I want our own micro hobby servo, the 9 g class that steers small RC cars and moves the flaps on foam planes. We'd sell it on our site for about $6 as a spare, 200,000 a year, so it can't cost us more than $1.60 ex works. It ships in a padded mailer and one return eats the profit on several. What comes back now: servos burnt out by a jammed linkage, leads pulled loose, and horns that sit crooked. So it should survive a 10 second jam and a 15 N tug on the lead, and arrive centred. When a wheel hits a kerb it should give way, not lock.

At 6 V it needs 0.147 N·m stalled, 60° in 0.09 s unloaded, and 0.5 kg on a 10 mm arm as a lasting load. Travel is 90° each side of centre. It runs from a receiver at 4.8 to 6 V, from -10 to 50 °C, in dust but not water. 11 g at most, lead included.

It has to drop into chassis people already own. The opening is 23.8 x 12.6 mm in a thin plate, and the lead leaves under the plate at one end. Two 2 mm screws sit 28 mm apart, and the output axis is on the centre line, 8.4 mm from the screw at the lead end. There's 20 mm free below the mounting face and 15 mm above it to the shaft's tip. Horns have the 21-tooth, 4.8 mm spline and a 2 mm screw. The plug is the JR type, for 0.64 mm pins at 2.54 mm pitch, on at least 130 mm of lead.

---

## What the brief asks of the mechanism

0.5 kg on a 10 mm arm is 0.049 N·m, a third of the stall torque. So there are two load cases: 0.147 N·m for short stalls and 0.05 N·m for lasting work. The horn then pulls sideways with 14.7 N and 5 N.

A brushed motor of 8 x 10 x 12 mm turns at 29,000 rpm and still stalls at 1 mN·m at 50 °C. At 256 to 1 the output runs at 113 rpm, or 60° in 0.088 s. With 87% efficiency a stage, four stages give 0.001 x 256 x 0.87⁴ = 0.147 N·m.

## Fitting 256 to 1 into a 23.8 mm opening

| Choice | Taken | Alternative | Why it loses |
|---|---|---|---|
| Gear layout | Double gears stacked on two axes | Four stages in a row | 23.6 mm between end axes + 4.8 mm of wheel + 4 mm of motor = 32.4 mm |
| Gear type | Spur | Worm | At about 40% efficiency, 0.10 N·m; it also locks when a wheel hits a kerb |
| Gear material | Plastic | Brass, same shapes | 0.9 g of plastic becomes about 5.4 g; the servo reaches 14.3 g |
| Position sensor | Carbon potentiometer | Magnet and sensing chip | Costs more, and gives no shaft to carry a gear |
| Output bearing | Plain bore in the cover | Ball bearing | Cost |

The motor stands upright at the far end, beside the sensor. One gear axis is the output's own; the other, a fixed pin, is 6.0 mm away. The motor is 5.6 mm beyond the pin. Motor and sensor hang under a deck, with the gears above it. The case is 23.2 x 12.2 mm and reaches 16.5 mm below the mounting face.

## Four stages and their tooth loads

| Stage | Teeth | Module | Wheel face | Wheel torque at stall | Tooth force |
|---|---|---|---|---|---|
| 1 | 9:47 | 0.2 | 0.8 mm | 4.5 mN·m | 1.0 N |
| 2 | 9:39 | 0.25 | 0.9 mm | 17 mN·m | 3.5 N |
| 3 | 9:31 | 0.3 | 1.9 mm | 51 mN·m | 11 N |
| 4 | 7:23 | 0.4 | 5.2 mm | 147 mN·m | 32 N |

Force is torque over pitch radius: 147 / 4.6 = 32 N in the last stage. Module and face grow with it. The wheels lie 0.35 mm apart.

The three most heavily loaded gears are acetal. The motor pinion has only 0.2 mm of wall under its teeth, so it is nylon, which flows more readily into thin sections; so is the first gear. Nylon swells about 0.7% in room air. Over 5.6 mm between axes that is 0.04 mm, so the first wheel's teeth are set in by that much.

The idler pin is 1 mm in diameter and supported 10.0 mm apart. The last stage bends it with 32 x 7.25 x 2.75 / 10.0 = 64 N·mm. Over 0.098 mm³ that is 650 MPa, so it is a hardened dowel.

## Output shaft, sensor and stops

The output gear carries wheel, journal and spline in one piece. Its 5.0 mm journal runs in the cover's 5.1 mm bore, and the sensor's shaft steadies it below. At stall the bore takes about 40 N: 17 N from the horn and 23 N from the teeth. On 5.0 x 0.9 mm that is 9 MPa, and a third of it in lasting work.

The gear is pressed onto the flat of the sensor's shaft, with two small ribs that take out play. A push on the horn passes through that shaft's collar and the sensor's hooks into the deck. A pull goes into the cover's roof.

A lug meets stops at 95° each way. A full stall there puts 147 / 4.05 = 36 N on 1.6 x 0.6 mm, or 38 MPa, and about 42 MPa at room temperature, where the motor gives about a tenth more. That is close to what ABS bears, and past it at 50 °C, so the controller stops at 90°; to bear a hot stall, the stops must be taller.

## Pieces at 200,000 a year

| Piece | Material | Process | What it asks of the shape |
|---|---|---|---|
| Top, middle and bottom shells | ABS | Injection moulding | 0.5° draft, all openings along the shaft, no slides |
| Output, second and third gears | Acetal | Injection moulding | Three sunk gates under each wheel |
| First gear | PA6 | Injection moulding | The same, with the teeth set in for swelling |
| Motor pinion | PA6 | Injection moulding | A thick hub for the grip |
| Control board | FR4, 0.8 mm | Etched, placed, reflowed | Notched corners that clear the case posts |

Bought parts are the motor, the 5 kΩ potentiometer, a 1 x 14 mm dowel pin, four 1.0 x 20 mm thread-forming screws, the lead, and the plug with its contacts.

## Lead and board, where returns start

The board lies under the motor and is soldered straight to the motor's tags and the sensor's legs. Outside the motor, the lead's three cores are the only wires in the case, and none crosses the moving joint.

The three-core lead leaves through a notch at the lower seam. A ridge narrows the gap to 0.85 mm for 1.1 mm cores, so the shells grip the insulation before a tug reaches the solder. The servo is tilted into the chassis opening, lead end first. A collar round the lead, standing out 1.0 mm, would make it span 23.9 mm on the way into a 23.8 mm opening, so there is none. A 1.0 mm bevel under the far end gives more room for the tilt.

A stalled motor takes 6² / 9 = 4 W. The controller cuts this back after one second.

## Assembly and service

1. Press the pin into the deck. Snap in the sensor and push in the motor from below, with one spot of glue.
2. Fit the first gear, then the motor pinion, whose hub overhangs that wheel. Add the second and third gears, and grease them.
3. With the sensor at mid-travel, press on the output gear, with an anvil under the sensor's shaft.
4. Lower the top cover.
5. Solder the lead to the board, and the board to motor and sensor.
6. Lay the lead in its notch, fit the bottom cover and drive the four screws from below. They pass through the lower two shells and reach 4.2 mm into the top one.
7. Crimp the contacts and latch them into the plug. Hold the output in a gauge, teach the centre and test.

Four screws free the top cover for access to the gears. The output gear must be pulled off before the third gear can come out.

## Check against the brief

- **Stall torque, 0.147 N·m:** to be tested, at room temperature and at 50 °C; the calculation just reaches it. On a 4.0 mm face I estimate 56 MPa in the last pinion's teeth, against about 48 MPa for acetal at 50 °C, and a hot stall could set them. The 5.2 mm face brings that to 56 x 4.0 / 5.2 = 43 MPa, which leaves about a tenth. At 23 °C the motor's extra torque makes it 47 MPa, against about 65 MPa. The smaller pinions now have less to spare: for its face and module the second gear's carries 11 / (1.9 x 0.3) = 19 N/mm², the last one 32 / (5.2 x 0.4) = 15 N/mm². With the whole load on one tooth's tip I estimate 50 MPa in the second gear's pinion and 48 MPa in the first gear's, which is nylon. As drawn, two teeth share the load at that point, but where play takes this overlap away, a hot stall could still set them. The overlap has to be worked out with all play taken up; if it goes, both pinions need wider faces. The motor is bought to give 1 mN·m at 50 °C, where its copper passes about a tenth less current, and to keep its 29,000 rpm, so it may cost more. At that speed 6 V allows 2.0 mN·m per ampere, and 6 V over 10 Ω, hot, is 0.6 A: 1.2 mN·m before friction.
- **Lasting load, 0.5 kg at 10 mm:** to be tested. At 6 V the torque is there, at about 15 MPa in the last pinion's teeth and 17 MPa in the second gear's, but creep of the acetal at 50 °C is untried. At 4.8 V a very slow creep under this load may be taken for a jam and cut back, so the firmware must tell them apart.
- **Speed:** to be tested. The motor's free speed gives 0.088 s, and drag in the gears can use up that margin; a faster motor is then needed.
- **Supply, 4.8 to 6 V:** to be tested. The 3.3 V logic has 1.5 V in hand, less the dip as the motor starts, which isn't worked out.
- **Travel:** met, 90° each way with 5° to the stops.
- **Gives way when hit:** to be tested. Spur gears can be driven back, but there is no clutch, so a sharp blow goes into the teeth. Its torque has yet to be calculated; if it is much above stall, a clutch must be added.
- **Chassis:** met in very thin plates, not shown at 1 mm. Once in place the case has 0.3 mm at each end and 0.2 mm at each side. On the way in, tilted with the lead already under the plate, it reaches from the top of the lead to the bevel, 23.16 mm along and 4.34 mm down. That spans 23.6 mm in a very thin plate and 23.77 mm in one of 1 mm. The opening is 23.8 mm, and the 0.03 mm left is less than the moulding tolerance, so the bevel must grow. In a thicker plate the lead's soft cores are squeezed on the way. The holes are 2.1 mm, 28 mm apart, and the axis is 8.4 mm from the nearer one.
- **Height:** met, 16.5 of 20 mm below the mounting face and 14.6 of 15 mm above it, or 14.7 mm with the output's end play taken up.
- **Horn and plug:** met: 21 teeth on 4.8 mm, a 1.6 mm hole for the 2 mm screw, and a JR plug for 0.64 mm pins at 2.54 mm.
- **Mass:** met, about 9.8 g of 11 g: bought parts 4.4 g, shells 3.1 g, gears 0.9 g, board 0.3 g, lead cores 1.1 g.
- **Lead length:** met, about 155 mm against 130 mm.
- **15 N tug:** to be tested, at 5 N a core; if they slip, the ridge must stand higher.
- **10 second jam:** to be tested. The firmware has yet to run on a board, and its cut-back current must be set by the winding's heat.
- **Arrives centred:** to be tested on each servo, in the gauge, and on samples dropped in the padded mailer.
- **-10 to 50 °C and dust:** to be tested, together with the hot stall above. Stepped seams hinder dust, but there are no seals. If soaked, the nylon mesh goes tight.
- **Cost, $1.60:** not costed; parts, moulds and assembly need quotes before release. Moulded gears, plain bearings, the brushed motor, the carbon sensor and the directly soldered board serve it.

One more weak spot is the last stage's overlap. With all bearing play and tolerances against it, the contact ratio falls to about 1, so it may run roughly; the cure is less play in the output's bore.

design.py (build123d, millimetres) builds the pieces and their assembly, and ends with product, the parts list, where each made piece names the folder of its shop programs. Its other words: bodies: what moves as one, the first standing still; joins: how the copies of a body hold; joints: a tree, each at 0 in the pose drawn; stops: copies that meet at the end of a range; couples: gears, screws, belts and cables; cables: drawn only; order: each copy with the way it comes from, and how far; show: about six seconds of the product at work; yearly: how many are made in a year; spec: the ratings, loads, sizes and flows of such a product; drives: what moves each axis; tools: tool points with their payload; tolerances: datums, sizes and fits that matter, by piece. Part 1 of 2:

FILE: design.py
"""Micro 9 g hobby servo: three moulded shells, four spur stages, brushed motor, potentiometer and control board."""

import math

from build123d import *


# The servo's own frame: X along the case from the lead end, Y across it, Z along the output shaft from the bottom.
# ---------------------------------------------------------------- case
CASE_L, CASE_W, WALL, ROOF = 23.2, 12.2, 1.0, 1.15
DRAFT = 0.5
CORNER_R, EDGE_R, INNER_R = 0.6, 0.5, 0.3
SEAM_Z, EAR_Z, BOX_Z, TOWER_Z, TIP_Z = 5.3, 16.5, 23.3, 28.7, 31.1
EAR_L, EAR_T, EAR_BREAK = 4.9, 2.4, 0.15
EAR_PITCH, EAR_HOLE_D, EAR_SLOT = 28.0, 2.1, 1.1  # 9 g chassis mount: two 2 mm screws, 28 apart
TOWER_R, LOBE_R, TOWER_WALL = 5.9, 3.1, 0.9
PANEL_RIM, PANEL_H = 0.7, 0.1  # the top of the box is dished inside a narrow rim
DIMPLE_X, DIMPLE_R, DIMPLE_H = 10.0, 0.8, 0.3
TILT_BEVEL = 1.0  # under the far end, for the tilt into the chassis opening
STEP, STEP_H = 2.65, 0.7  # corner steps that sink the screw heads
FLOOR = 1.1  # of the bottom cover
RECESS_H, RECESS_PLAY = 0.2, 0.5  # in the floor, under and round each of the board's two tall parts
DECK_Z, DECK_T, MOTOR_DECK_T = 16.6, 1.4, 1.0  # the deck is thinner between the motor and the first wheel
SPIGOT_H, SPIGOT_T, SPIGOT_PLAY = 0.6, 0.8, 0.05  # the deck's rim, which sets the cover's bearings over the deck's
LIP_T, LIP_H, LIP_PLAY = 0.5, 0.4, 0.1  # stepped lip of the lower seam
POST, MIDDLE_POST, BOTTOM_POST = 2.7, 3.05, 2.95  # corner posts round the screws
LOWER_WALL, BULKHEAD_T, RIB = 1.1, 1.3, 0.9
LEAD_IN = 0.3
UNDER_DECK_Z = DECK_Z - DECK_T
CEILING_Z = TOWER_Z - ROOF

# ---------------------------------------------------------------- screws
SCREW_D, SCREW_L, THREAD_L, SCREW_PITCH, SCREW_INSET = 1.0, 20.0, 6.0, 0.35, 1.4
HEAD_D, HEAD_H = 2.0, 0.6
CLEAR_D, PILOT_D, PILOT_DEPTH = 1.15, 0.8, 5.0
WAIST_Z = (SEAM_Z + EAR_Z) / 2  # the screws' ways through the middle case are narrowest here, where two core pins meet
SCREWS = [(x, side * (CASE_W / 2 - SCREW_INSET)) for x in (SCREW_INSET, CASE_L - SCREW_INSET) for side in (-1, 1)]
CORNERS = [(x, side * CASE_W / 2) for x in (0, CASE_L) for side in (-1, 1)]

# ---------------------------------------------------------------- gear train, 256 to 1
PRESSURE_ANGLE = 20
# The gears run in a film of grease. Each stage: module, teeth of pinion and wheel,
# profile shift (plus on the pinion, minus on the wheel), addendum of each in modules, backlash.
# The wheels' teeth are long, so that a pair stays in mesh when load has taken up the bearings' play.
# The first pair is nylon: its wheel's teeth are set in by swell, in modules, which the pair takes up as it draws water from the air.
STAGE_1 = dict(module=0.2, pinion=9, wheel=47, shift=0.5, tips=(0.9, 1.2), backlash=0.03, swell=0.2)
STAGE_2 = dict(module=0.25, pinion=9, wheel=39, shift=0.4, tips=(0.95, 1.1), backlash=0.03)
STAGE_3 = dict(module=0.3, pinion=9, wheel=31, shift=0.45, tips=(0.95, 1.0), backlash=0.03)
STAGE_4 = dict(module=0.4, pinion=7, wheel=23, shift=0.35, tips=(0.95, 0.9), backlash=0.04)
ROOT_CLEARANCE, ROOT_ROUND = 0.15, {"pinion": 0.35, "wheel": 0.78}  # in modules: under the mate's tip, and the depth of the round root
OUTPUT_X = 6.0
IDLER_X = OUTPUT_X + STAGE_4["module"] * (STAGE_4["pinion"] + STAGE_4["wheel"]) / 2
MOTOR_X = IDLER_X + STAGE_1["module"] * (STAGE_1["pinion"] + STAGE_1["wheel"]) / 2
RUN = 0.05  # of a gear's bore on its steel shaft
IDLER_FLOAT, SECOND_FLOAT, OUTPUT_FLOAT = 0.15, 0.12, 0.12  # end play, upward from the seats on which the gears are drawn
DECK_GAP, WHEEL_GAP, SPARE = 0.25, 0.35, 0.25  # a wheel stays clear of the next with all end play taken up and its rim rocking
PRESS, CRUSH = 0.01, 0.09  # interference of a light fit, and of crush ribs
FIRST_FACE, SECOND_FACE, THIRD_FACE, OUTPUT_FACE = 0.8, 0.9, 1.9, 5.2
FIRST_Z = DECK_Z + DECK_GAP
SECOND_Z = FIRST_Z + FIRST_FACE + WHEEL_GAP
THIRD_Z = SECOND_Z + SECOND_FACE + WHEEL_GAP
OUTPUT_Z = THIRD_Z + THIRD_FACE + WHEEL_GAP
FIRST_H, SECOND_H, THIRD_H = THIRD_Z - FIRST_Z, OUTPUT_Z - SECOND_FLOAT - SECOND_Z, OUTPUT_Z + OUTPUT_FACE - THIRD_Z
PINION_TOP_Z, PINION_H, PINION_HUB_D, PINION_HUB_H = 19.05, 2.45, 2.8, 1.0  # its hub is uppermost, between the first and the third wheel
PINION_GRIP_D, PINION_SLIP_D, PINION_CHAMFER = 0.97, 1.03, 0.1
PIN_D, PIN_L, PIN_Z = 1.0, 14.0, 13.9  # its length within 0.1; it is captive between two blind holes, so a light fit does
PIN_GRIP, PIN_PLAY = 0.03, 0.02  # in the deck, and in the cover's socket
PIN_BOSS_D, SOCKET_D = 2.8, 2.2
WHEEL_ROOMS = [(OUTPUT_X, 5.25, THIRD_Z + SPARE), (IDLER_X, 5.2, OUTPUT_Z)]  # in the cover's walls and the deck's rim: axis, radius, top
GATE_R = {"first": 2.6, "second": 3.0, "third": 2.6, "output": 3.3}  # three pin gates under each wheel
WELL_D, WELL_H = 1.0, 0.2  # which are sunk
WEB_D, WEB_RIM_D, WEB_DEPTH = 4.2, 6.6, 0.7  # coring of the third wheel

# ---------------------------------------------------------------- output shaft
JOURNAL_D, JOURNAL_PROUD = 5.0, 0.3  # a plain band between the tower and the spline
JOURNAL_RUN, THRUST_D = 0.1, 6.2
SPLINE_D, SPLINE_ROOT_D, SPLINE_TEETH = 4.8, 4.5, 21  # 21-tooth 4.8 mm micro horn spline
HORN_HOLE_D, HORN_HOLE_DEPTH = 1.6, 4.3  # for the horn's 2 mm thread-forming screw
HORN_R = 10.0  # the arm on which servos are rated
TRAVEL, STOP_AT = 90, 95  # each way from centre: what the controller uses, and where the lug meets a stop
LUG_ANGLE, STOP_ANGLE, LUG_R, LUG_TRACK = 30, 20, 3.25, 0.25  # the lug's inner radius, and the depth of its track in the roof
HUB_D, RIM_BORE, CORED_DEPTH = 3.1, 5.2, 3.4  # coring under the output wheel
SEAT_DEPTH, SEAT_ROUND = 3.0, 0.8  # the seat on the sensor shaft: its floor stops the press, and its mouth is round ahead of the flat

# ---------------------------------------------------------------- bought units
MOTOR_D, MOTOR_FLATS, MOTOR_L, MOTOR_SHAFT_D, KNURL_D = 10.0, 8.0, 12.0, 1.0, 1.06  # M10 frame, 8 x 10 x 12
MOTOR_BOSS_D, MOTOR_BOSS_H, BOSS_PLAY = 4.0, 0.4, 0.03
CAP_D, CAP_H, MOTOR_TAIL_D = 3.8, 0.3, 2.6  # the plastic end cap's shoulder holds the board off the can, and its tail centres it
MOTOR_TOP_Z = DECK_Z - MOTOR_DECK_T
MOTOR_Z = MOTOR_TOP_Z - MOTOR_L
MOTOR_TAGS = [(0, side * 3.4) for side in (-1, 1)]
POT_L, POT_W, POT_H, POT_CORNER, POT_BUSH_D, POT_ANGLE = 8.6, 9.0, 3.8, 2.4, 3.6, 220
WIPER_D, WIPER_Z, WIPER_T = 5.4, 1.3, 1.2
POT_SHAFT_D, POT_JOURNAL_D, POT_RUN, POT_FLAT = 1.1, 1.8, 0.03, 0.9
THRUST_COLLAR_D, THRUST_COLLAR_T = 2.8, 0.4  # on the shaft, sunk in the end of the bush
HOOK_W, HOOK_T, HOOK_ROOT, HOOK_SLIT, BARB, BARB_H = 2.4, 0.6, 1.2, 0.45, 0.35, 0.9  # two hooks latch the body through the deck
SNAP_ROOM = 0.15  # between the body and the deck, so that the barbs always pass the deck and latch
POT_Z = UNDER_DECK_Z - POT_H
RELIEF_Z = UNDER_DECK_Z + SNAP_ROOM
POT_LEGS = [(3.4, k * 2.5) for k in (-1, 0, 1)]
SEAT_PLAY = 0.05

# ---------------------------------------------------------------- control board
BOARD_L, BOARD_W, BOARD_T, BOARD_R = 20.3, 9.4, 0.8, 0.5
NOTCH_X, NOTCH_Y = 1.9, 2.0  # at its corners; they leave 0.4 to the bottom cover's posts
BOARD_BACK_Z = MOTOR_Z - CAP_H
BOARD_Z = BOARD_BACK_Z - BOARD_T
LEAD_PADS = [(2.9, k * 1.5) for k in (-1, 0, 1)]
LEAD_HOLE_D, LEG_HOLE_D, TAG_HOLE_D, TAIL_HOLE_D = 0.7, 0.9, 1.2, 2.7
LEDGES_X, LEDGE_L = (9.6, 19.0), 0.9
BULK_AT, BULK_BODY = (5.55, -0.4), (2.0, 1.25)  # the motor rail's capacitor, up to 1.45 high
CHIP_AT, CHIP_BODY = (12.9, -2.35), (2.9, 1.6)  # the controller, up to 1.45 high
TAIL_OUT = 0.5  # legs and tags stand this far through the board

# ---------------------------------------------------------------- lead and plug
CORE_D = 1.1
PINCH, NOTCH_W = 0.25, 3.5  # the strain relief
LEAD_OUT = 1.0  # the cores run straight this far from the end wall
LEAD_Z = SEAM_Z - CORE_D / 2
PLUG_L, PLUG_W, PLUG_T, PLUG_PITCH = 14.5, 7.9, 2.7, 2.54  # JR receiver plug, for 0.64 mm square pins
PLUG_GRIP_L, PLUG_BEVEL, PLUG_RELIEF, CAVITY = 5.2, 0.6, 0.2, 1.9
CONTACT_X, CONTACT_L, CONTACT_BOX, CONTACT_BOX_L, CONTACT_T = 0.4, 13.2, 1.6, 4.8, 0.2
PLUG_AT, PLUG_HEADING, PLUG_RISE, PLUG_LEAN = (45.3, -23.7), 103.5, 5.5, 4
LEAD_PATH = [
    (-4.5, -5.4, 6.1, 0), (-11.4, -6.8, 6.0, 4), (-18.1, -11.1, 5.8, 10), (-22.2, -16.9, 5.6, 24), (-21.9, -23.1, 5.4, 52),
    (-18.0, -28.5, 5.0, 76), (-13.4, -36.7, 4.4, 94), (-9.3, -46.4, 3.6, 102), (-5.2, -52.1, 3.0, 105), (1.8, -56.1, 2.4, 104),
    (11.5, -57.8, 2.0, 105), (19.6, -59.5, 1.7, 110), (28.0, -63.2, 1.7, 122), (35.5, -63.9, 2.0, 145), (41.7, -60.4, 2.4, 172),
    (44.6, -52.7, 2.8, 180), (46.2, -41.1, 3.2, 182), (46.7, -32.5, 3.6, 184),
]

UP = (Align.CENTER, Align.CENTER, Align.MIN)
DOWN = (Align.CENTER, Align.CENTER, Align.MAX)
SLOPE = math.tan(math.radians(DRAFT))


def level(z):
    return Plane.XY.offset(z)


def polar(radius, degrees):
    return radius * math.cos(math.radians(degrees)), radius * math.sin(math.radians(degrees))


def case_plan(z, inset=0.0, corner=CORNER_R, posts=0.0):
    """The case's outline at height z, set in by inset, less a post of that size in each corner."""
    with BuildSketch(level(z)) as plan:
        with Locations((CASE_L / 2, 0)):
            RectangleRounded(CASE_L - 2 * inset, CASE_W - 2 * inset, corner)
        if posts:
            with Locations(*CORNERS):
                RectangleRounded(2 * posts, 2 * posts, posts - SCREW_INSET, mode=Mode.SUBTRACT)
    return plan.sketch


def lip_plan(play=0.0):
    """Outside of the lower seam's lip, along both sides and the far end."""
    with BuildSketch(level(SEAM_Z)) as plan:
        add(case_plan(0, LOWER_WALL - LIP_T - play, posts=MIDDLE_POST + LIP_PLAY - play))
        Rectangle(2 * (MIDDLE_POST + LIP_PLAY - play), CASE_W, mode=Mode.SUBTRACT)
    return plan.sketch


def drafted(plan, depth, end_radius=0.0):
    """A plan extruded along Z, up or down, narrowing by the draft, its far edges rounded."""
    z, pull = plan.bounding_box().min.Z, (0, 0, math.copysign(1, depth))
    with BuildPart() as prism:
        extrude(plan, abs(depth), dir=pull)
        sides = prism.faces().filter_by(lambda f: abs(f.normal_at().Z) < 0.01)
        draft(sides, Plane((0, 0, z), z_dir=pull), DRAFT)
        if end_radius:
            fillet(edges_at(prism.part, z + depth), end_radius)
    return prism.part


def motor_plan(z, play=0.0, x=0.0):
    """The flat-sided outline of the motor's can."""
    with BuildSketch(level(z)) as plan:
        with Locations((x, 0)):
            Circle(MOTOR_D / 2 + play)
            Rectangle(MOTOR_FLATS + 2 * play, 2 * MOTOR_D, mode=Mode.INTERSECT)
    return plan.sketch


def pot_plan(z, play=0.0, x=0.0):
    """The outline of the potentiometer's body, with two corners cut to clear the posts."""
    with BuildSketch(level(z)) as plan:
        with Locations((x, 0)):
            Rectangle(POT_L + 2 * play, POT_W + 2 * play)
        chamfer(plan.vertices().group_by(Axis.X)[0], POT_CORNER)
    return plan.sketch


def sector(z, inner, outer, middle, angle, x=0.0):
    """A piece of a ring at height z, angle wide about the direction middle."""
    start, end = middle - angle / 2, middle + angle / 2
    with BuildSketch(level(z)) as plan:
        with BuildLine(Location((x, 0))):
            ThreePointArc(polar(inner, start), polar(inner, middle), polar(inner, end))
            Line(polar(inner, end), polar(outer, end))
            ThreePointArc(polar(outer, end), polar(outer, middle), polar(outer, start))
            Line(polar(outer, start), polar(inner, start))
        make_face()
    return plan.sketch


def gear_sizes(stage, member):
    """Teeth, profile shift, root radius and tip radius of a stage's "pinion" or "wheel"."""
    teeth = stage[member]
    shift, (addendum, mate) = (stage["shift"], stage["tips"]) if member == "pinion" else (-stage["shift"] - stage.get("swell", 0), stage["tips"][::-1])
    return teeth, shift, stage["module"] * (teeth / 2 + shift - mate - ROOT_CLEARANCE), stage["module"] * (teeth / 2 + shift + addendum)


def gear_plan(z, stage, member, facing):
    """Involute teeth with round roots at height z. A pinion turns a tooth towards facing (degrees), a wheel a gap."""
    teeth, shift, root, tip = gear_sizes(stage, member)
    module, alpha, pitch = stage["module"], math.radians(PRESSURE_ANGLE), 360 / teeth
    base = module * teeth / 2 * math.cos(alpha)

    def half_tooth(radius):
        roll = math.acos(min(base / radius, 1))
        at_pitch = (math.pi / 2 + 2 * shift * math.tan(alpha) - stage["backlash"] / module / 2) / teeth
        return math.degrees(at_pitch + math.tan(alpha) - alpha - math.tan(roll) + roll)

    foot = root + ROOT_ROUND[member] * module
    start = max(foot, base)
    radii = [start + (tip - start) * (k / 6) ** 1.5 for k in range(7)]
    lean = math.degrees(math.acos(base / start)) - half_tooth(foot)  # of the flank at its foot
    with BuildSketch(level(z)) as plan:
        with BuildLine():
            for k in range(teeth):
                middle = facing + pitch * (k + (0.5 if member == "wheel" else 0))
                rising = [polar(r, middle - half_tooth(r)) for r in radii]
                falling = [polar(r, middle + half_tooth(r)) for r in reversed(radii)]
                Spline(*rising)
                ThreePointArc(rising[-1], polar(tip, middle), falling[0])
                Spline(*falling)
                if foot < base:  # inside the base circle the flanks are radial
                    Line(polar(foot, middle - half_tooth(foot)), rising[0])
                    Line(falling[-1], polar(foot, middle + half_tooth(foot)))
                Spline(polar(foot, middle + half_tooth(foot)), polar(root, middle + pitch / 2), polar(foot, middle + pitch - half_tooth(foot)),
                       tangents=(polar(-1, middle - lean), polar(1, middle + pitch + lean)))
        make_face()
    return plan.sketch


def flat_shaft_plan(z, tight=0.0):
    """The end of the potentiometer's shaft, with its flat."""
    with BuildSketch(level(z)) as plan:
        Circle((POT_SHAFT_D - tight) / 2)
        with Locations((POT_FLAT - (POT_SHAFT_D + tight) / 2, 0)):
            Rectangle(POT_SHAFT_D, POT_SHAFT_D, align=(Align.MIN, Align.CENTER), mode=Mode.SUBTRACT)
    return plan.sketch


def crush_plan(z, x, d, tight, ribs, rib_r):
    """A seat for a round of diameter d: a bore just clear of it, with narrow ribs that stand in and yield to it."""
    with BuildSketch(level(z)) as plan:
        with Locations((x, 0)):
            Circle((d + SEAT_PLAY) / 2)
            with PolarLocations((d - tight) / 2 + rib_r, ribs):
                Circle(rib_r, mode=Mode.SUBTRACT)
    return plan.sketch


def window_plan(z, wider=0.0):
    """The deck's two windows for the potentiometer's hooks, with room for them to bend inward."""
    across = HOOK_T + HOOK_SLIT + SEAT_PLAY
    with BuildSketch(level(z)) as plan:
        with Locations(*[(OUTPUT_X, side * (POT_W / 2 + SEAT_PLAY - across / 2)) for side in (-1, 1)]):
            Rectangle(HOOK_W + 2 * SEAT_PLAY + 2 * wider, across + 2 * wider)
    return plan.sketch


def edges_at(part, z):
    return part.edges().filter_by(lambda e: abs(e.bounding_box().min.Z - z) < 1e-3 and abs(e.bounding_box().max.Z - z) < 1e-3)


def make_top_cover():
    """Gear box with the two ears and the two-lobed tower."""
    tower_h, roof_z = TOWER_Z - BOX_Z + WALL / 2, BOX_Z - PANEL_H - ROOF
    socket_z, stop_z = THIRD_Z + THIRD_H + IDLER_FLOAT, OUTPUT_Z + OUTPUT_FACE + SPARE
    track_z, stop_face = CEILING_Z + LUG_TRACK, 180 - STOP_AT - LUG_ANGLE / 2
    with BuildPart() as tower:
        for x, radius in ((OUTPUT_X, TOWER_R), (IDLER_X, LOBE_R)):
            with Locations((x, 0, TOWER_Z)):
                Cone(radius, radius - tower_h * SLOPE, tower_h, align=DOWN)
        fillet([e for e in tower.edges() if e.geom_type != GeomType.CIRCLE and abs(e.center().Y) > 1], CORNER_R)
        fillet(edges_at(tower.part, TOWER_Z), EDGE_R)
    with BuildPart() as cover:
        # Box and ears
        for length, height in ((CASE_L, BOX_Z - EAR_Z), (CASE_L + 2 * EAR_L, EAR_T)):
            with BuildSketch(level(EAR_Z), mode=Mode.PRIVATE) as plan:
                with Locations((CASE_L / 2, 0)):
                    Rectangle(length, CASE_W)
            add(drafted(plan.sketch, height))
        fillet([e for e in cover.edges() if e.center().Z > EAR_Z + 0.1], EDGE_R)
        extrude(case_plan(BOX_Z, PANEL_RIM, INNER_R), -PANEL_H, mode=Mode.SUBTRACT)
        add(tower.part)
        with Locations((DIMPLE_X, 0, TOWER_Z - DIMPLE_H + DIMPLE_R)):
            Sphere(DIMPLE_R, rotation=(90, 0, 0), mode=Mode.SUBTRACT)
        # Mounting holes, open to the tips
        for side in (-1, 1):
            with BuildSketch(level(EAR_Z + EAR_T)):
                with Locations((CASE_L / 2 + side * EAR_PITCH / 2, 0)):
                    Circle(EAR_HOLE_D / 2)
                    with Locations((side * EAR_L / 2, 0)):
                        Rectangle(EAR_L, EAR_SLOT)
                with Locations((CASE_L / 2 + side * (CASE_L / 2 + EAR_L), 0)):
                    RegularPolygon(EAR_SLOT / 2 + LEAD_IN, 4)
            extrude(amount=-EAR_T, mode=Mode.SUBTRACT)
            with Locations((CASE_L / 2 + side * EAR_PITCH / 2, 0, EAR_Z + EAR_T)):
                Cone(EAR_HOLE_D / 2 - EAR_BREAK, EAR_HOLE_D / 2 + EAR_BREAK, 2 * EAR_BREAK, align=DOWN, mode=Mode.SUBTRACT)
        # Room for the gears
        add(drafted(case_plan(EAR_Z, WALL, posts=POST), roof_z - EAR_Z, INNER_R), mode=Mode.SUBTRACT)
        with BuildSketch(level(roof_z), mode=Mode.PRIVATE) as large_lobe:
            with Locations((OUTPUT_X, 0)):
                Circle(TOWER_R - TOWER_WALL)
        with BuildSketch(level(roof_z), mode=Mode.PRIVATE) as small_lobe:
            SlotCenterPoint((IDLER_X - LOBE_R / 2, 0), (IDLER_X, 0), 2 * (LOBE_R - TOWER_WALL))
        add(drafted(large_lobe.sketch, track_z - roof_z, INNER_R / 2), mode=Mode.SUBTRACT)
        extrude(sector(CEILING_Z, JOURNAL_D / 2, TOWER_R - WALL / 2, 0, 2 * stop_face, OUTPUT_X), LUG_TRACK, dir=(0, 0, 1))
        with Locations((OUTPUT_X, 0, CEILING_Z)):
            Cylinder(THRUST_D / 2, LUG_TRACK, align=UP)
        add(drafted(small_lobe.sketch, CEILING_Z - roof_z, INNER_R), mode=Mode.SUBTRACT)
        for x, radius, top in WHEEL_ROOMS:
            with Locations((x, 0, EAR_Z)):
                Cone(radius, radius - (top - EAR_Z) * SLOPE, top - EAR_Z, align=UP, mode=Mode.SUBTRACT)
        with Locations((OUTPUT_X, 0, roof_z)):
            Cylinder(TOWER_R - TOWER_WALL, 2 * INNER_R, align=DOWN, mode=Mode.SUBTRACT)
        # Stops for the output's lug, and the boss that takes the idler pin
        for side in (-1, 1):
            middle = side * (stop_face - STOP_ANGLE / 2)
            extrude(sector(stop_z, LUG_R, TOWER_R - WALL / 2, middle, STOP_ANGLE, OUTPUT_X), CEILING_Z - stop_z, dir=(0, 0, 1))
        with Locations((IDLER_X, 0, socket_z)):
            Cylinder(SOCKET_D / 2, CEILING_Z - socket_z, align=UP)
            Cylinder((PIN_D + PIN_PLAY) / 2, PIN_Z + PIN_L + IDLER_FLOAT - socket_z, align=UP, mode=Mode.SUBTRACT)
            Cone((PIN_D + LEAD_IN) / 2, PIN_D / 2, LEAD_IN / 2, align=UP, mode=Mode.SUBTRACT)
        # Plain bearing of the output
        with Locations((OUTPUT_X, 0, CEILING_Z)):
            Cylinder((JOURNAL_D + JOURNAL_RUN) / 2, ROOF, align=UP, mode=Mode.SUBTRACT)
            Cone(JOURNAL_D / 2 + LEAD_IN, JOURNAL_D / 2, LEAD_IN, align=UP, mode=Mode.SUBTRACT)
        # Pilot holes of the case screws
        with Locations(*[(x, y, EAR_Z) for x, y in SCREWS]):
            Cylinder(PILOT_D / 2, PILOT_DEPTH, align=UP, mode=Mode.SUBTRACT)
            Cone(CLEAR_D / 2, PILOT_D / 2, LEAD_IN, align=UP, mode=Mode.SUBTRACT)
    return cover.part


def make_middle_case():
    """Sleeve with the gear deck, the motor's pocket and the potentiometer's seat."""
    bulkhead_h, pin_depth, pocket_h = 5.5, FIRST_Z - PIN_Z, MOTOR_TOP_Z - SEAM_Z
    spigot, rim_gap = WALL + SPIGOT_PLAY, (OUTPUT_X - HOOK_W / 2 - 2 * SPARE, IDLER_X + LOBE_R)
    with BuildPart() as case:
        add(drafted(case_plan(SEAM_Z), EAR_Z - SEAM_Z))
        # Deck and its rim, which is the spigot of the top cover and is open beside the hooks and the first wheel
        extrude(case_plan(EAR_Z, spigot, posts=POST + SPIGOT_PLAY), SPIGOT_H)
        chamfer(edges_at(case.part, EAR_Z + SPIGOT_H), LEAD_IN / 2)
        with BuildSketch(level(DECK_Z)):
            add(case_plan(0, spigot + SPIGOT_T, posts=POST + SPIGOT_PLAY + SPIGOT_T))
            with Locations((rim_gap[0], 0)):
                Rectangle(rim_gap[1] - rim_gap[0], CASE_W, align=(Align.MIN, Align.CENTER))
            with Locations((rim_gap[1], 0)):
                Rectangle(CASE_L, CASE_W, align=(Align.MIN, Align.CENTER), mode=Mode.SUBTRACT)  # over the motor the deck is as high as the rim
            with Locations((IDLER_X, 0)):
                Circle(WHEEL_ROOMS[1][1])
        extrude(amount=SPIGOT_H, mode=Mode.SUBTRACT)
        # Room under the deck, and the rebate of the lower seam
        add(drafted(case_plan(SEAM_Z, LOWER_WALL, posts=MIDDLE_POST), UNDER_DECK_Z - SEAM_Z, INNER_R), mode=Mode.SUBTRACT)
        extrude(lip_plan(LIP_PLAY), LIP_H + 1.5 * LIP_PLAY, mode=Mode.SUBTRACT)
        # Bulkhead and end rib, with lead-ins, on the motor's flats
        for side, width in ((-1, CASE_W - WALL), (1, RIB)):
            with BuildPart(mode=Mode.PRIVATE) as rib:
                with BuildSketch(level(UNDER_DECK_Z), mode=Mode.PRIVATE) as plan:
                    with Locations((MOTOR_X + side * (MOTOR_FLATS + SEAT_PLAY + BULKHEAD_T) / 2, 0)):
                        Rectangle(BULKHEAD_T, width)
                add(drafted(plan.sketch, -bulkhead_h))
                chamfer(edges_at(rib.part, UNDER_DECK_Z - bulkhead_h).sort_by(Axis.X, reverse=side < 0)[0], LEAD_IN)
            add(rib.part)
        add(drafted(motor_plan(SEAM_Z, SEAT_PLAY + pocket_h * SLOPE, MOTOR_X), pocket_h), mode=Mode.SUBTRACT)
        # Boss of the idler pin, through the deck
        with Locations((IDLER_X, 0, FIRST_Z)):
            Cylinder(PIN_BOSS_D / 2, pin_depth + RIB, align=DOWN)
            Cone((PIN_D - CRUSH) / 2, (PIN_D + LEAD_IN) / 2, LEAD_IN, align=DOWN, mode=Mode.SUBTRACT)
        extrude(crush_plan(FIRST_Z, IDLER_X, PIN_D, PIN_GRIP, ribs=6, rib_r=1.0), -pin_depth, mode=Mode.SUBTRACT)
        # Relief over the potentiometer's body, seat of its bush, and the windows that clock and catch its hooks
        extrude(pot_plan(UNDER_DECK_Z - INNER_R, 2 * SEAT_PLAY, OUTPUT_X), INNER_R + SNAP_ROOM, mode=Mode.SUBTRACT)
        extrude(crush_plan(UNDER_DECK_Z, OUTPUT_X, POT_BUSH_D, CRUSH, ribs=8, rib_r=0.45), DECK_T, mode=Mode.SUBTRACT)
        with Locations((OUTPUT_X, 0, RELIEF_Z)):
            Cone(POT_BUSH_D / 2 + LEAD_IN, (POT_BUSH_D - CRUSH) / 2, LEAD_IN, align=UP, mode=Mode.SUBTRACT)
        extrude(window_plan(UNDER_DECK_Z), DECK_T, mode=Mode.SUBTRACT)
        extrude(window_plan(RELIEF_Z, LEAD_IN), LEAD_IN, taper=45, mode=Mode.SUBTRACT)
        extrude(window_plan(RELIEF_Z, LEAD_IN), -SNAP_ROOM - INNER_R, mode=Mode.SUBTRACT)  # their mouths run out through the corner's round
        # Seat of the motor's boss
        with Locations((MOTOR_X, 0, MOTOR_TOP_Z)):
            Cylinder((MOTOR_BOSS_D + BOSS_PLAY) / 2, MOTOR_DECK_T + SPIGOT_H, align=UP, mode=Mode.SUBTRACT)
            Cone((MOTOR_BOSS_D + LEAD_IN) / 2, MOTOR_BOSS_D / 2, LEAD_IN / 2, align=UP, mode=Mode.SUBTRACT)
        # Ways of the case screws
        with Locations(*[(x, y, WAIST_Z) for x, y in SCREWS]):
            mouth = CLEAR_D / 2 + (EAR_Z - WAIST_Z) * SLOPE
            Cone(CLEAR_D / 2, mouth, EAR_Z - WAIST_Z, align=UP, mode=Mode.SUBTRACT)
            Cone(mouth, CLEAR_D / 2, WAIST_Z - SEAM_Z, align=DOWN, mode=Mode.SUBTRACT)
    return case.part


def make_bottom_cover():
    """Tray with stepped corners, the notch for the lead and ledges for the board."""
    with BuildPart() as cover:
        add(drafted(case_plan(SEAM_Z), -SEAM_Z))
        fillet(edges_at(cover.part, 0), EDGE_R)
        with BuildSketch():
            with Locations(*CORNERS):
                RectangleRounded(2 * STEP, 2 * STEP, STEP - SCREW_INSET)
        extrude(amount=STEP_H, mode=Mode.SUBTRACT)
        # Bevel under the far end
        with Locations((CASE_L, 0, 0)):
            Box(math.sqrt(2) * TILT_BEVEL, CASE_W, math.sqrt(2) * TILT_BEVEL, rotation=(0, 45, 0), mode=Mode.SUBTRACT)
        # Lip of the lower seam and the room inside
        extrude(lip_plan(), LIP_H)
        chamfer(edges_at(cover.part, SEAM_Z + LIP_H), LEAD_IN / 2)
        extrude(case_plan(SEAM_Z + LIP_H, LOWER_WALL, posts=BOTTOM_POST), -LIP_H, mode=Mode.SUBTRACT)
        add(drafted(case_plan(SEAM_Z, LOWER_WALL, posts=BOTTOM_POST), FLOOR - SEAM_Z, INNER_R), mode=Mode.SUBTRACT)
        # Lead-ins for the board on the four posts
        for x, y in SCREWS:
            with BuildSketch(Plane.XZ.shift_origin((0, 0, SEAM_Z)), mode=Mode.PRIVATE) as bevel:
                post_r = BOTTOM_POST - SCREW_INSET
                Polygon((post_r - LEAD_IN, 0), (post_r + LEAD_IN, -2 * LEAD_IN), (post_r + LEAD_IN, 0), align=None)
            inward = math.degrees(math.atan2(-y, math.copysign(y, CASE_L / 2 - x)))
            revolve(Pos(x, y) * Rot(0, 0, inward - 45) * bevel.sketch, Axis((x, y, 0), (0, 0, 1)), 90, mode=Mode.SUBTRACT)
        # Pads over the corner steps
        with BuildSketch(level(STEP_H)):
            with Locations(*CORNERS):
                RectangleRounded(2 * (STEP + RIB), 2 * (STEP + RIB), STEP + RIB - SCREW_INSET)
            add(case_plan(0, WALL / 2), mode=Mode.INTERSECT)
        extrude(amount=FLOOR)
        extrude(motor_plan(SEAM_Z + LIP_H, 3 * SEAT_PLAY, MOTOR_X), MOTOR_Z - SPARE - SEAM_Z - LIP_H, mode=Mode.SUBTRACT)
        # Recesses under the board's two tall parts
        with BuildSketch(level(FLOOR)):
            for place, (length, width) in ((BULK_AT, BULK_BODY), (CHIP_AT, CHIP_BODY)):
                with Locations(place):
                    RectangleRounded(length + 2 * RECESS_PLAY, width + 2 * RECESS_PLAY, CORNER_R)
        extrude(amount=-RECESS_H, taper=45, mode=Mode.SUBTRACT)
        # Ledges under the board
        with BuildSketch(level(FLOOR)):
            with Locations(*[(x, side * (CASE_W / 2 - WALL - LEDGE_L / 2 + 0.2)) for x in LEDGES_X for side in (-1, 1)]):
                Rectangle(RIB, LEDGE_L + 0.4)
        extrude(amount=BOARD_Z - SPARE - FLOOR)
        # Notch in which the middle case pinches the lead
        with Locations((0, 0, SEAM_Z - CORE_D)):
            Box(4 * WALL, NOTCH_W, CORE_D + LIP_H, align=UP, mode=Mode.SUBTRACT)
        with Locations((LOWER_WALL / 2, 0, SEAM_Z - CORE_D + PINCH - INNER_R)):
            Cylinder(INNER_R, NOTCH_W + WALL, rotation=(90, 0, 0))  # ridge that bites the insulation
        # Ways of the case screws
        with Locations(*[(x, y, STEP_H) for x, y in SCREWS]):
            Cone(CLEAR_D / 2, CLEAR_D / 2 + (SEAM_Z - STEP_H) * SLOPE, SEAM_Z - STEP_H, align=UP, mode=Mode.SUBTRACT)
    return cover.part


def coring(z, inner_d, outer_d, depth):
    """The ring-shaped hollow between a wheel's hub and its rim."""
    with BuildSketch(level(z)) as plan:
        Circle(outer_d / 2)
        Circle(inner_d / 2, mode=Mode.SUBTRACT)
    return drafted(plan.sketch, depth, INNER_R)


def gate_wells(radius):
    """Three shallow wells under a wheel, which hide the stubs of its gates."""
    with BuildPart() as wells:
        with PolarLocations(radius, 3, start_angle=180):
            Cone(WELL_D / 2, WELL_D / 2 - WELL_H / 2, WELL_H, align=UP)
    return wells.part


def compound_gear(driven, driving, wheel_facing, pinion_facing, face, height, shaft):
    """A wheel and the next stage's pinion in one, to spin on a shaft."""
    with BuildPart() as gear:
        extrude(gear_plan(0, driven, "wheel", wheel_facing), face)
        extrude(gear_plan(face, driving, "pinion", pinion_facing), height - face)
        Cylinder((shaft + RUN) / 2, height, align=UP, mode=Mode.SUBTRACT)
        Cone((shaft + RUN + LEAD_IN) / 2, (shaft + RUN) / 2, LEAD_IN, align=UP, mode=Mode.SUBTRACT)
    return gear.part


def make_first_gear():
    with BuildPart() as gear:
        add(compound_gear(STAGE_1, STAGE_2, 0, 180, FIRST_FACE, FIRST_H, PIN_D))
        add(gate_wells(GATE_R["first"]), mode=Mode.SUBTRACT)
    return gear.part


def make_second_gear():
    with BuildPart() as gear:
        add(compound_gear(STAGE_2, STAGE_3, 0, 0, SECOND_FACE, SECOND_H, POT_SHAFT_D))
        add(gate_wells(GATE_R["second"]), mode=Mode.SUBTRACT)
    return gear.part


def make_third_gear():
    with BuildPart() as gear:
        add(compound_gear(STAGE_3, STAGE_4, 180, 180, THIRD_FACE, THIRD_H, PIN_D))
        add(coring(THIRD_FACE, WEB_D, WEB_RIM_D, -WEB_DEPTH), mode=Mode.SUBTRACT)
        add(gate_wells(GATE_R["third"]), mode=Mode.SUBTRACT)
    return gear.part


def make_output_gear():
    """Last wheel, stop lug, journal and horn spline in one."""
    shoulder, journal, tip = CEILING_Z - OUTPUT_FLOAT - OUTPUT_Z, TOWER_Z + JOURNAL_PROUD - OUTPUT_Z, TIP_Z - OUTPUT_Z
    outside, rib_r = gear_sizes(STAGE_4, "wheel")[-1], 0.15
    with BuildPart() as gear:
        # Spline
        with BuildSketch(level(journal)):
            with BuildLine():
                flank, step = (SPLINE_D + SPLINE_ROOT_D) / 4, 180 / SPLINE_TEETH
                for k in range(2 * SPLINE_TEETH):
                    crest = (SPLINE_ROOT_D if k % 2 else SPLINE_D) / 2
                    ThreePointArc(polar(flank, (k - 0.5) * step), polar(crest, k * step), polar(flank, (k + 0.5) * step))
            make_face()
        extrude(amount=tip - journal)
        with BuildSketch(Plane.XZ):
            Polygon((SPLINE_D / 2 - LEAD_IN, tip), (SPLINE_D / 2 + LEAD_IN, tip - 2 * LEAD_IN), (SPLINE_D / 2 + LEAD_IN, tip), align=None)
        revolve(axis=Axis.Z, mode=Mode.SUBTRACT)
        # Journal, thrust shoulder and wheel
        Cylinder(JOURNAL_D / 2, journal, align=UP)
        Cylinder(THRUST_D / 2, shoulder, align=UP)
        extrude(gear_plan(0, STAGE_4, "wheel", 0), OUTPUT_FACE)
        # Stop lug, on the teeth that never mesh
        extrude(sector(0, JOURNAL_D / 2, outside + 0.02, 180, LUG_ANGLE), shoulder - 0.1, dir=(0, 0, 1))
        extrude(sector(shoulder - 0.1, LUG_R, outside + 0.02, 180, LUG_ANGLE), LUG_TRACK, dir=(0, 0, 1))
        # Coring, the seat on the potentiometer's flat, and the horn screw's hole
        add(coring(0, HUB_D, RIM_BORE, CORED_DEPTH), mode=Mode.SUBTRACT)
        add(gate_wells(GATE_R["output"]), mode=Mode.SUBTRACT)
        with BuildSketch():
            add(flat_shaft_plan(0, PRESS))
            with Locations(*[(POT_FLAT - (POT_SHAFT_D + CRUSH) / 2 + rib_r, side * 2 * rib_r) for side in (-1, 1)]):
                Circle(rib_r, mode=Mode.SUBTRACT)  # two ribs on the flat keep the feedback free of play
        extrude(amount=SEAT_DEPTH, mode=Mode.SUBTRACT)
        Cylinder((POT_SHAFT_D - PRESS) / 2, SEAT_ROUND, align=UP, mode=Mode.SUBTRACT)
        with Locations((0, 0, SEAT_ROUND)):
            Cone((POT_SHAFT_D - PRESS) / 2, POT_SHAFT_D / 2 - LEAD_IN, LEAD_IN, align=UP, mode=Mode.SUBTRACT)
        Cone((POT_SHAFT_D + LEAD_IN) / 2, (POT_SHAFT_D - LEAD_IN) / 2, LEAD_IN, align=UP, mode=Mode.SUBTRACT)
        with Locations((0, 0, tip)):
            Cone(HORN_HOLE_D / 2 - HORN_HOLE_DEPTH * SLOPE, HORN_HOLE_D / 2, HORN_HOLE_DEPTH, align=DOWN, mode=Mode.SUBTRACT)
    return gear.part


def make_motor_pinion():
    """Nine teeth on a thick hub. Only the hub grips the motor's knurl; the thin wall under the teeth slips over the shaft."""
    with BuildPart() as pinion:
        Cylinder(PINION_HUB_D / 2, PINION_HUB_H, align=UP)
        extrude(gear_plan(PINION_HUB_H, STAGE_1, "pinion", 0), PINION_H - PINION_HUB_H)
        with BuildSketch(Plane.XZ):
            grip, slip = PINION_GRIP_D / 2, PINION_SLIP_D / 2
            Polygon((0, 0), (grip, 0), (grip, PINION_HUB_H - PINION_CHAMFER), (slip, PINION_HUB_H), (slip, PINION_H - PINION_CHAMFER),
                    (slip + PINION_CHAMFER / 2, PINION_H), (0, PINION_H), align=None)
        revolve(axis=Axis.Z, mode=Mode.SUBTRACT)
    return pinion.part


def board_plan():
    """Outline of the board, clear of the four corner posts."""
    with BuildSketch() as plan:
        with Locations((CASE_L / 2, 0)):
            Rectangle(BOARD_L, BOARD_W)
            with GridLocations(BOARD_L, BOARD_W, 2, 2):
                Rectangle(2 * NOTCH_X, 2 * NOTCH_Y, mode=Mode.SUBTRACT)
        fillet(plan.vertices(), BOARD_R)
    return plan.sketch


def make_control_board():
    """The bare board. Its parts face the bottom cover; motor, potentiometer and lead come in from the back."""
    with BuildPart() as board:
        extrude(board_plan(), BOARD_T)
        for x, spots, d in ((0, LEAD_PADS, LEAD_HOLE_D), (OUTPUT_X, POT_LEGS, LEG_HOLE_D), (MOTOR_X, MOTOR_TAGS, TAG_HOLE_D), (MOTOR_X, [(0, 0)], TAIL_HOLE_D)):
            with Locations(*[(x + u, v) for u, v in spots]):
                Hole(d / 2)
    return board.part


def make_motor_stator():
    """Can, two magnets, bushes, and the plastic end cap with its shoulder and brush tags."""
    can_t, cap_h, magnet_bore, magnet_z, magnet_l = 0.4, 1.6, 6.4, 3.6, 7.0
    with BuildPart() as stator:
        extrude(motor_plan(0), MOTOR_L)
        fillet(edges_at(stator.part, MOTOR_L), EDGE_R)
        extrude(motor_plan(cap_h, -can_t), MOTOR_L - cap_h - can_t, mode=Mode.SUBTRACT)
        with BuildSketch(level(magnet_z)):
            Circle(MOTOR_D / 2 - can_t / 2)
            Rectangle(magnet_bore - 1, MOTOR_D, mode=Mode.INTERSECT)
            Circle(magnet_bore / 2, mode=Mode.SUBTRACT)
        extrude(amount=magnet_l)
        with Locations((0, 0, MOTOR_L)):
            Cylinder(MOTOR_BOSS_D / 2, MOTOR_BOSS_H, align=UP)
        Cylinder(CAP_D / 2, CAP_H, align=DOWN)
        Cylinder(MOTOR_TAIL_D / 2, CAP_H + BOARD_T, align=DOWN)
        chamfer(stator.faces().sort_by(Axis.Z)[0].edges(), LEAD_IN)
        with Locations(*MOTOR_TAGS):
            Box(0.9, 0.25, CAP_H + BOARD_T + TAIL_OUT, align=DOWN)
        Hole(MOTOR_SHAFT_D / 2 + 0.01)
    return stator.part


def make_motor_rotor():
    """Shaft, commutator and three-pole wound armature."""
    armature_d, armature_z, armature_l, ridge = 6.0, 4.3, 5.6, 0.1
    with BuildPart() as rotor:
        with BuildSketch(level(armature_z)):
            Circle(armature_d / 2)
            with PolarLocations(armature_d / 2, 3):
                Rectangle(1.6, 0.8, mode=Mode.SUBTRACT)
        extrude(amount=armature_l)
        with Locations((0, 0, armature_z - 0.9)):
            Cylinder(armature_d / 2 - 0.9, armature_l + 1.8, align=UP)  # winding heads
        with Locations((0, 0, 1.7)):
            Cylinder(0.9, MOTOR_L - 2.2, align=UP)  # commutator and spacer
        with Locations((0, 0, -CAP_H - BOARD_T)):
            Cylinder(MOTOR_SHAFT_D / 2, PINION_TOP_Z - BOARD_Z, align=UP)
        chamfer(rotor.faces().sort_by(Axis.Z)[-1].edges(), PINION_CHAMFER)
        with BuildSketch(level(PINION_TOP_Z - PINION_HUB_H - MOTOR_Z + PINION_CHAMFER)):
            with PolarLocations(KNURL_D / 2 - ridge, 8):
                RegularPolygon(ridge, 4)  # straight knurl
        extrude(amount=PINION_HUB_H - LEAD_IN)
    return rotor.part


def make_potentiometer():
    """Body with the carbon track's chamber, the bush, two hooks and three long legs."""
    top, outside, inside = POT_H + DECK_T, POT_W / 2, POT_W / 2 - HOOK_T
    with BuildPart() as pot:
        extrude(pot_plan(0), POT_H)
        with Locations((0, 0, POT_H)):
            Cylinder(POT_BUSH_D / 2, DECK_T, align=UP)
        chamfer(edges_at(pot.part, top), LEAD_IN / 2)
        # Hooks: their barbs lie on the deck and take a push on the horn
        with Locations(*[(0, side * outside, HOOK_ROOT) for side in (-1, 1)]):
            Box(HOOK_W + 2 * HOOK_SLIT, 2 * (HOOK_T + HOOK_SLIT), POT_H, align=UP, mode=Mode.SUBTRACT)
        with BuildSketch(Plane.YZ):
            Polygon((inside, HOOK_ROOT), (outside, HOOK_ROOT), (outside, top), (outside + BARB, top), (outside - SPARE, top + BARB_H), (inside, top + BARB_H), align=None)
            mirror(about=Plane.YZ)
        extrude(amount=HOOK_W / 2, both=True)
        with Locations(*POT_LEGS):
            Box(0.3, 0.65, POT_Z - BOARD_Z + TAIL_OUT, align=DOWN)
        # The wiper's disc is clear of the track and of the roof at both ends of the output's play
        with Locations((0, 0, WIPER_Z - SPARE)):
            Cylinder(WIPER_D / 2 + 0.2, WIPER_T + 2 * SPARE, align=UP, mode=Mode.SUBTRACT)
        Cylinder((POT_JOURNAL_D + POT_RUN) / 2, top, align=UP, mode=Mode.SUBTRACT)
        with Locations((0, 0, top)):
            Cylinder(THRUST_COLLAR_D / 2 + SEAT_PLAY, THRUST_COLLAR_T, align=DOWN, mode=Mode.SUBTRACT)
    return pot.part


def make_sensor_shaft():
    """The potentiometer's moving part. Its collar bears on the bush, the second gear rests on its shoulder and the output gear on its tip."""
    shoulder, flat, tip = SECOND_Z - POT_Z, OUTPUT_Z + SEAT_ROUND - SPARE - POT_Z, OUTPUT_Z + SEAT_DEPTH - POT_Z
    with BuildPart() as shaft:
        Cylinder(POT_JOURNAL_D / 2, shoulder, align=UP)
        Cylinder(POT_SHAFT_D / 2, flat, align=UP)
        with Locations((0, 0, WIPER_Z)):
            Cylinder(WIPER_D / 2, WIPER_T, align=UP)
        with Locations((0, 0, POT_H + DECK_T)):
            Cylinder(THRUST_COLLAR_D / 2, THRUST_COLLAR_T, align=DOWN)
        extrude(flat_shaft_plan(flat), tip - flat)
        chamfer(shaft.faces().sort_by(Axis.Z)[-1].edges(), LEAD_IN / 3)
    return shaft.part


def make_idler_pin():
    with BuildPart() as pin:
        Cylinder(PIN_D / 2, PIN_L, align=UP)
        chamfer(pin.edges().filter_by(GeomType.CIRCLE), 0.1)
    return pin.part


def make_case_screw():
    with BuildPart() as screw:
        Cylinder(HEAD_D / 2, HEAD_H, align=UP)
        fillet(screw.edges().sort_by(Axis.Z)[-1], 0.3)
        Cylinder(SCREW_D / 2, SCREW_L, align=DOWN)
        chamfer(screw.edges().sort_by(Axis.Z)[0], 0.3)
        with Locations((0, 0, HEAD_H)):
            for turn in (0, 90):
                Box(1.2, 0.3, 0.4, rotation=(0, 0, turn), align=DOWN, mode=Mode.SUBTRACT)
    return screw.part


def make_plug_housing():
    """X from the rear face to the mouth, Z across the three ways; the bevels that key it are on +Y, the latches on -Y."""
    front_l, window_x = PLUG_L - PLUG_GRIP_L, CONTACT_X + CONTACT_L - CONTACT_BOX_L - 0.1
    ways = [k * PLUG_PITCH for k in (-1, 0, 1)]
    with BuildPart() as plug:
        Box(PLUG_GRIP_L, PLUG_T, PLUG_W, align=(Align.MIN, Align.CENTER, Align.CENTER))
        with BuildSketch(Plane.YZ.offset(PLUG_GRIP_L)) as nose:
            with Locations((PLUG_RELIEF / 2, 0)):
                Rectangle(PLUG_T - PLUG_RELIEF, PLUG_W)
            chamfer(nose.vertices().group_by(Axis.X)[-1], PLUG_BEVEL)
        extrude(amount=front_l)
        with Locations(*[(0, 0, z) for z in ways]):
            Box(CONTACT_X + CONTACT_L + 0.1, CAVITY, CAVITY, align=(Align.MIN, Align.CENTER, Align.CENTER), mode=Mode.SUBTRACT)
            with Locations((PLUG_L, 0, 0)):
                Box(2.0, 1.0, 1.0, mode=Mode.SUBTRACT)  # pin entries
        # Windows, each with a latch finger that drops in behind its contact
        with Locations(*[(PLUG_GRIP_L, -PLUG_T / 2, z) for z in ways]):
            Box(window_x + 2 - PLUG_GRIP_L, 1.0, CAVITY, align=(Align.MIN, Align.CENTER, Align.CENTER), mode=Mode.SUBTRACT)
        for z in ways:
            with BuildSketch(level(z)):
                back, wall = -PLUG_T / 2 + PLUG_RELIEF, -CAVITY / 2
                Polygon((PLUG_GRIP_L, back), (window_x, back), (window_x, wall + 0.5), (window_x - 1.4, wall), (PLUG_GRIP_L, wall), align=None)
            extrude(amount=0.65, both=True)
    return plug.part


def make_socket_contact():
    """Along X: insulation crimp, conductor crimp, open channel, and the box that takes the pin."""
    along = (Align.MIN, Align.CENTER, Align.CENTER)
    with BuildPart() as contact:
        with Locations((CONTACT_L - CONTACT_BOX_L, 0, 0)):
            Box(CONTACT_BOX_L, CONTACT_BOX, CONTACT_BOX, align=along)
            Box(CONTACT_BOX_L, CONTACT_BOX - 2 * CONTACT_T, CONTACT_BOX - 2 * CONTACT_T, align=along, mode=Mode.SUBTRACT)
        with Locations((0, (CAVITY - CONTACT_T) / 2 - 0.08, 0)):
            Box(CONTACT_L, CONTACT_T + 0.15, 0.9, align=along)
        for x, length, bore, y in ((0, 1.5, CORE_D, 0), (2.6, 2.0, 0.6, 0.35)):
            with BuildSketch(Plane.YZ.offset(x)):
                with Locations((y, 0)):
                    Circle(bore / 2 + CONTACT_T)
                    Circle(bore / 2, mode=Mode.SUBTRACT)
            extrude(amount=length)
    return contact.part


SERVO = Pos(0, 0, CASE_W / 2) * Rot(90, 0, 0)
PLUG_TURN = Rot(0, 0, PLUG_HEADING) * Rot(0, -PLUG_RISE, 0) * Rot(PLUG_LEAN, 0, 0)
PLUG = Pos(*PLUG_AT, -(PLUG_TURN * Pos(0, -PLUG_T / 2, -PLUG_W / 2)).position.Z) * PLUG_TURN


def at(x, y, z, frame=SERVO):
    return [round(v, 3) for v in (frame * Pos(x, y, z)).position]


def way(x, y, z, frame=SERVO):
    return [round(v, 4) for v in ((frame * Pos(x, y, z)).position - frame.position).normalized()]

def lead_core(side, colour):
    """One core from its pad on the board to its contact: side is 1 for brown, 0 for red and -1 for yellow."""
    pad_x, pad_y = LEAD_PADS[side + 1]
    through = [
        ["case", at(pad_x, pad_y, BOARD_BACK_Z + CORE_D / 2), way(-1, -0.25 * side, 0.45)],
        ["case", at(WALL / 2, side * CORE_D, LEAD_Z), way(-1, 0, 0)],
        ["case", at(-LEAD_OUT - 0.4, side * CORE_D, LEAD_Z), way(-1, 0, 0)],
    ]
    spine = [Vector(at(-LEAD_OUT, 0, LEAD_Z)), *(Vector(p[:3]) for p in LEAD_PATH), Vector(at(0, 0, 0, PLUG))]
    line = [Vector(through[-1][1])]
    for k, (*_, twist) in enumerate(LEAD_PATH, 1):
        heading = ((spine[k + 1] - spine[k]).normalized() + (spine[k] - spine[k - 1]).normalized()).normalized()
        outward = heading.cross(Vector(0, 0, 1)).normalized()
        across = outward.cross(heading) * math.cos(math.radians(twist)) + outward * math.sin(math.radians(twist))
        line.append(spine[k] + across * side * CORE_D * (1.2 if k == len(LEAD_PATH) else 1))
    line.append(Vector(at(-0.5, 0, -side * PLUG_PITCH, PLUG)))
    for before, here, after in zip(line, line[1:], line[2:]):
        heading = ((after - here).normalized() + (here - before).normalized()).normalized()
        through.append(["case", [round(v, 2) for v in here], [round(v, 3) for v in heading]])
    through += [["case", at(x, 0, -side * PLUG_PITCH, PLUG), way(1, 0, 0, PLUG)] for x in (-0.5, CONTACT_X + 2.5)]
    return {"d": CORE_D, "finish": colour, "through": through}


if __name__ == "__main__":
    case_screw, socket_contact = make_case_screw(), make_socket_contact()
    assembly = Compound(children=[
        SERVO * make_middle_case(),  # Middle case-1
        SERVO * make_top_cover(),  # Top cover-1
        SERVO * make_bottom_cover(),  # Bottom cover-1
        SERVO * Pos(OUTPUT_X, 0, OUTPUT_Z) * make_output_gear(),  # Output gear-1
        SERVO * Pos(IDLER_X, 0, THIRD_Z) * make_third_gear(),  # Third gear-1
        SERVO * Pos(OUTPUT_X, 0, SECOND_Z) * make_second_gear(),  # Second gear-1
        SERVO * Pos(IDLER_X, 0, FIRST_Z) * make_first_gear(),  # First gear-1
        SERVO * Pos(MOTOR_X, 0, PINION_TOP_Z) * Rot(0, 180, 0) * make_motor_pinion(),  # Motor pinion-1
        SERVO * Pos(IDLER_X, 0, PIN_Z) * make_idler_pin(),  # Idler pin-1
        SERVO * Pos(MOTOR_X, 0, MOTOR_Z) * make_motor_stator(),  # Motor stator-1
        SERVO * Pos(MOTOR_X, 0, MOTOR_Z) * make_motor_rotor(),  # Motor rotor-1
        SERVO * Pos(OUTPUT_X, 0, POT_Z) * make_potentiometer(),  # Potentiometer-1
        SERVO * Pos(OUTPUT_X, 0, POT_Z) * make_sensor_shaft(),  # Sensor shaft-1
        SERVO * Pos(0, 0, BOARD_BACK_Z) * Rot(180, 0, 0) * make_control_board(),  # Control board-1
        *[SERVO * Pos(x, y, STEP_H) * Rot(180, 0, 0) * case_screw for x, y in SCREWS],  # Case screw
        PLUG * make_plug_housing(),  # Plug housing-1
        *[PLUG * Pos(CONTACT_X, 0, k * PLUG_PITCH) * socket_contact for k in (-1, 0, 1)],  # Socket contact
    ])

SHAFT = FROM_ABOVE = way(0, 0, 1)
FROM_BELOW = way(0, 0, -1)
MOTOR = "brushed DC motor M10, 8 x 10 x 12, 6 V, 29000 rpm, 9 ohm, 1 mNm at stall at 50 C, 1 mm knurled shaft"
POT = f"snap-in servo potentiometer 5 kohm, carbon track, {POT_ANGLE} deg, {POT_SHAFT_D} mm hardened stainless shaft with thrust collar and flat"
PLUG_KIT = "JR servo plug, 3 ways, 2.54 mm, 6 V 3 A, with crimp sockets"
BORE_LIMITS, GRIP_LIMITS, SEAT_LIMITS = [-0.035, 0.03], [-0.03, 0.03], [-0.04, 0.04]
CONTACTS = [f"Socket contact-{k}" for k in (1, 2, 3)]

product = {
    "name": "Micro 9 g hobby servo",
    "yearly": 200000,
    "pieces": {
        "Top cover": {"folder": "top_cover", "material": "ABS", "finish": "gloss black plastic"},
        "Middle case": {"folder": "middle_case", "material": "ABS", "finish": "gloss black plastic"},
        "Bottom cover": {"folder": "bottom_cover", "material": "ABS", "finish": "gloss black plastic"},
        "Output gear": {"folder": "output_gear", "material": "acetal (POM)", "finish": "#e6db9c plastic"},
        "Third gear": {"folder": "third_gear", "material": "acetal (POM)", "finish": "#f2f0e6 plastic"},
        "Second gear": {"folder": "second_gear", "material": "acetal (POM)", "finish": "#f2f0e6 plastic"},
        "First gear": {"folder": "first_gear", "material": "PA6", "finish": "#ebe5c4 plastic"},
        "Motor pinion": {"folder": "motor_pinion", "material": "PA6", "finish": "#f2f0e6 plastic"},
        "Control board": {"folder": "control_board", "material": "FR4", "finish": "green plastic"},
        "Idler pin": {"bought": "hardened and ground dowel pin ISO 8734, 1 x 14", "material": "steel", "finish": "steel", "grams": 0.09},
        "Case screw": {"bought": "thread-forming screw for plastics 1.0 x 20, cross-recessed micro pan head", "material": "steel", "finish": "nickel", "grams": 0.13,
                       "threads": [{"male": True, "d": SCREW_D, "pitch": -SCREW_PITCH, "from": [0, 0, THREAD_L - SCREW_L], "to": [0, 0, -SCREW_L]}]},
        "Motor stator": {"bought": MOTOR, "material": "steel", "finish": "zinc steel", "grams": 1.9},
        "Motor rotor": {"bought": MOTOR, "material": "steel", "finish": "copper", "grams": 0.9},
        "Potentiometer": {"bought": POT, "material": "PBT", "finish": "#6fae4e plastic", "grams": 0.35},
        "Sensor shaft": {"bought": POT, "material": "stainless steel", "finish": "steel", "grams": 0.25},
        "Plug housing": {"bought": PLUG_KIT, "material": "PA6", "finish": "#2a2a2c plastic", "grams": 0.17},
        "Socket contact": {"bought": PLUG_KIT, "material": "phosphor bronze", "finish": "tin", "grams": 0.07},
    },
    "bodies": {
        "case": ["Middle case-1"],
        "output": ["Output gear-1", "Sensor shaft-1"],
        "third gear": ["Third gear-1"],
        "second gear": ["Second gear-1"],
        "first gear": ["First gear-1"],
        "rotor": ["Motor rotor-1", "Motor pinion-1"],
    },
    "joins": [
        ["Idler pin-1", "Middle case-1", "press"],
        ["Potentiometer-1", "Middle case-1", "press"],  # the bush, which centres it
        ["Potentiometer-1", "Middle case-1", "snap"],  # the hooks, which hold it up
        ["Motor stator-1", "Middle case-1", "glue"],  # one spot; the pocket's flats take the torque
        ["Motor pinion-1", "Motor rotor-1", "press"],
        ["Output gear-1", "Sensor shaft-1", "press"],
        ["Control board-1", "Motor stator-1", "solder"],
        ["Control board-1", "Potentiometer-1", "solder"],
    ],
    "joints": [
        {"name": "output", "type": "hinge", "on": "case", "moves": "output", "at": at(OUTPUT_X, 0, CEILING_Z), "axis": SHAFT, "range": [-STOP_AT, STOP_AT]},
        {"name": "third gear", "type": "hinge", "on": "case", "moves": "third gear", "at": at(IDLER_X, 0, THIRD_Z + THIRD_H / 2), "axis": SHAFT},
        {"name": "second gear", "type": "hinge", "on": "case", "moves": "second gear", "at": at(OUTPUT_X, 0, SECOND_Z + SECOND_H / 2), "axis": SHAFT},
        {"name": "first gear", "type": "hinge", "on": "case", "moves": "first gear", "at": at(IDLER_X, 0, FIRST_Z + FIRST_H / 2), "axis": SHAFT},
        {"name": "rotor", "type": "hinge", "on": "case", "moves": "rotor", "at": at(MOTOR_X, 0, MOTOR_TOP_Z), "axis": SHAFT},
    ],
    "stops": [{"joint": "output", "at": end, "between": ["Output gear-1", "Top cover-1"]} for end in (-STOP_AT, STOP_AT)],
    "couples": [
        {"follows": "third gear", "drive": "output", "ratio": -STAGE_4["wheel"] / STAGE_4["pinion"], "between": ["Third gear-1", "Output gear-1"]},
        {"follows": "second gear", "drive": "third gear", "ratio": -STAGE_3["wheel"] / STAGE_3["pinion"], "between": ["Second gear-1", "Third gear-1"]},
        {"follows": "first gear", "drive": "second gear", "ratio": -STAGE_2["wheel"] / STAGE_2["pinion"], "between": ["First gear-1", "Second gear-1"]},
        {"follows": "rotor", "drive": "first gear", "ratio": -STAGE_1["wheel"] / STAGE_1["pinion"], "between": ["Motor pinion-1", "First gear-1"]},
    ],
    # At 6 V, through 256 to 1 at 87% a stage: 0.147 N m stalled, a third of that lasting, and 0.09 s for 60 degrees.
    "drives": [{"joint": "output", "by": ["Motor stator-1", "Motor rotor-1"], "rated": 0.05, "peak": 0.147, "speed": 667, "brake": False}],
    "tools": [{"on": "Output gear-1", "at": at(OUTPUT_X + HORN_R, 0, TIP_Z), "payload_kg": 0.5}],
    # Supply: 4.8 to 6 V from the receiver, on red (+) and brown (ground), 26 AWG, to J1; the pulse comes on yellow.
    # The stalled motor draws 0.65 A; plug, lead, copper and bridge bear the 1.5 A that the class allows.
    # Motor rail: the supply itself, to the H-bridge U3 (DRV8837, 1.8 A); the motor's two tags are soldered into the board at M1.
    # Logic rail: 3.3 V, 5 mA, from U1, for the controller U2 and the potentiometer, whose three legs are soldered in at RV1.
    # There is no brake, fuse or stop button; U3 shuts off on a short. U2 is programmed and tested in the board's panel. Its firmware, which is with
    # the board's program, closes the loop, keeps within TRAVEL, cuts a stall back after a second, and lets the motor go when the pulses stop.
    "cables": [lead_core(1, "#8a5248 plastic"), lead_core(0, "#e03222 plastic"), lead_core(-1, "#fdc80a plastic")],
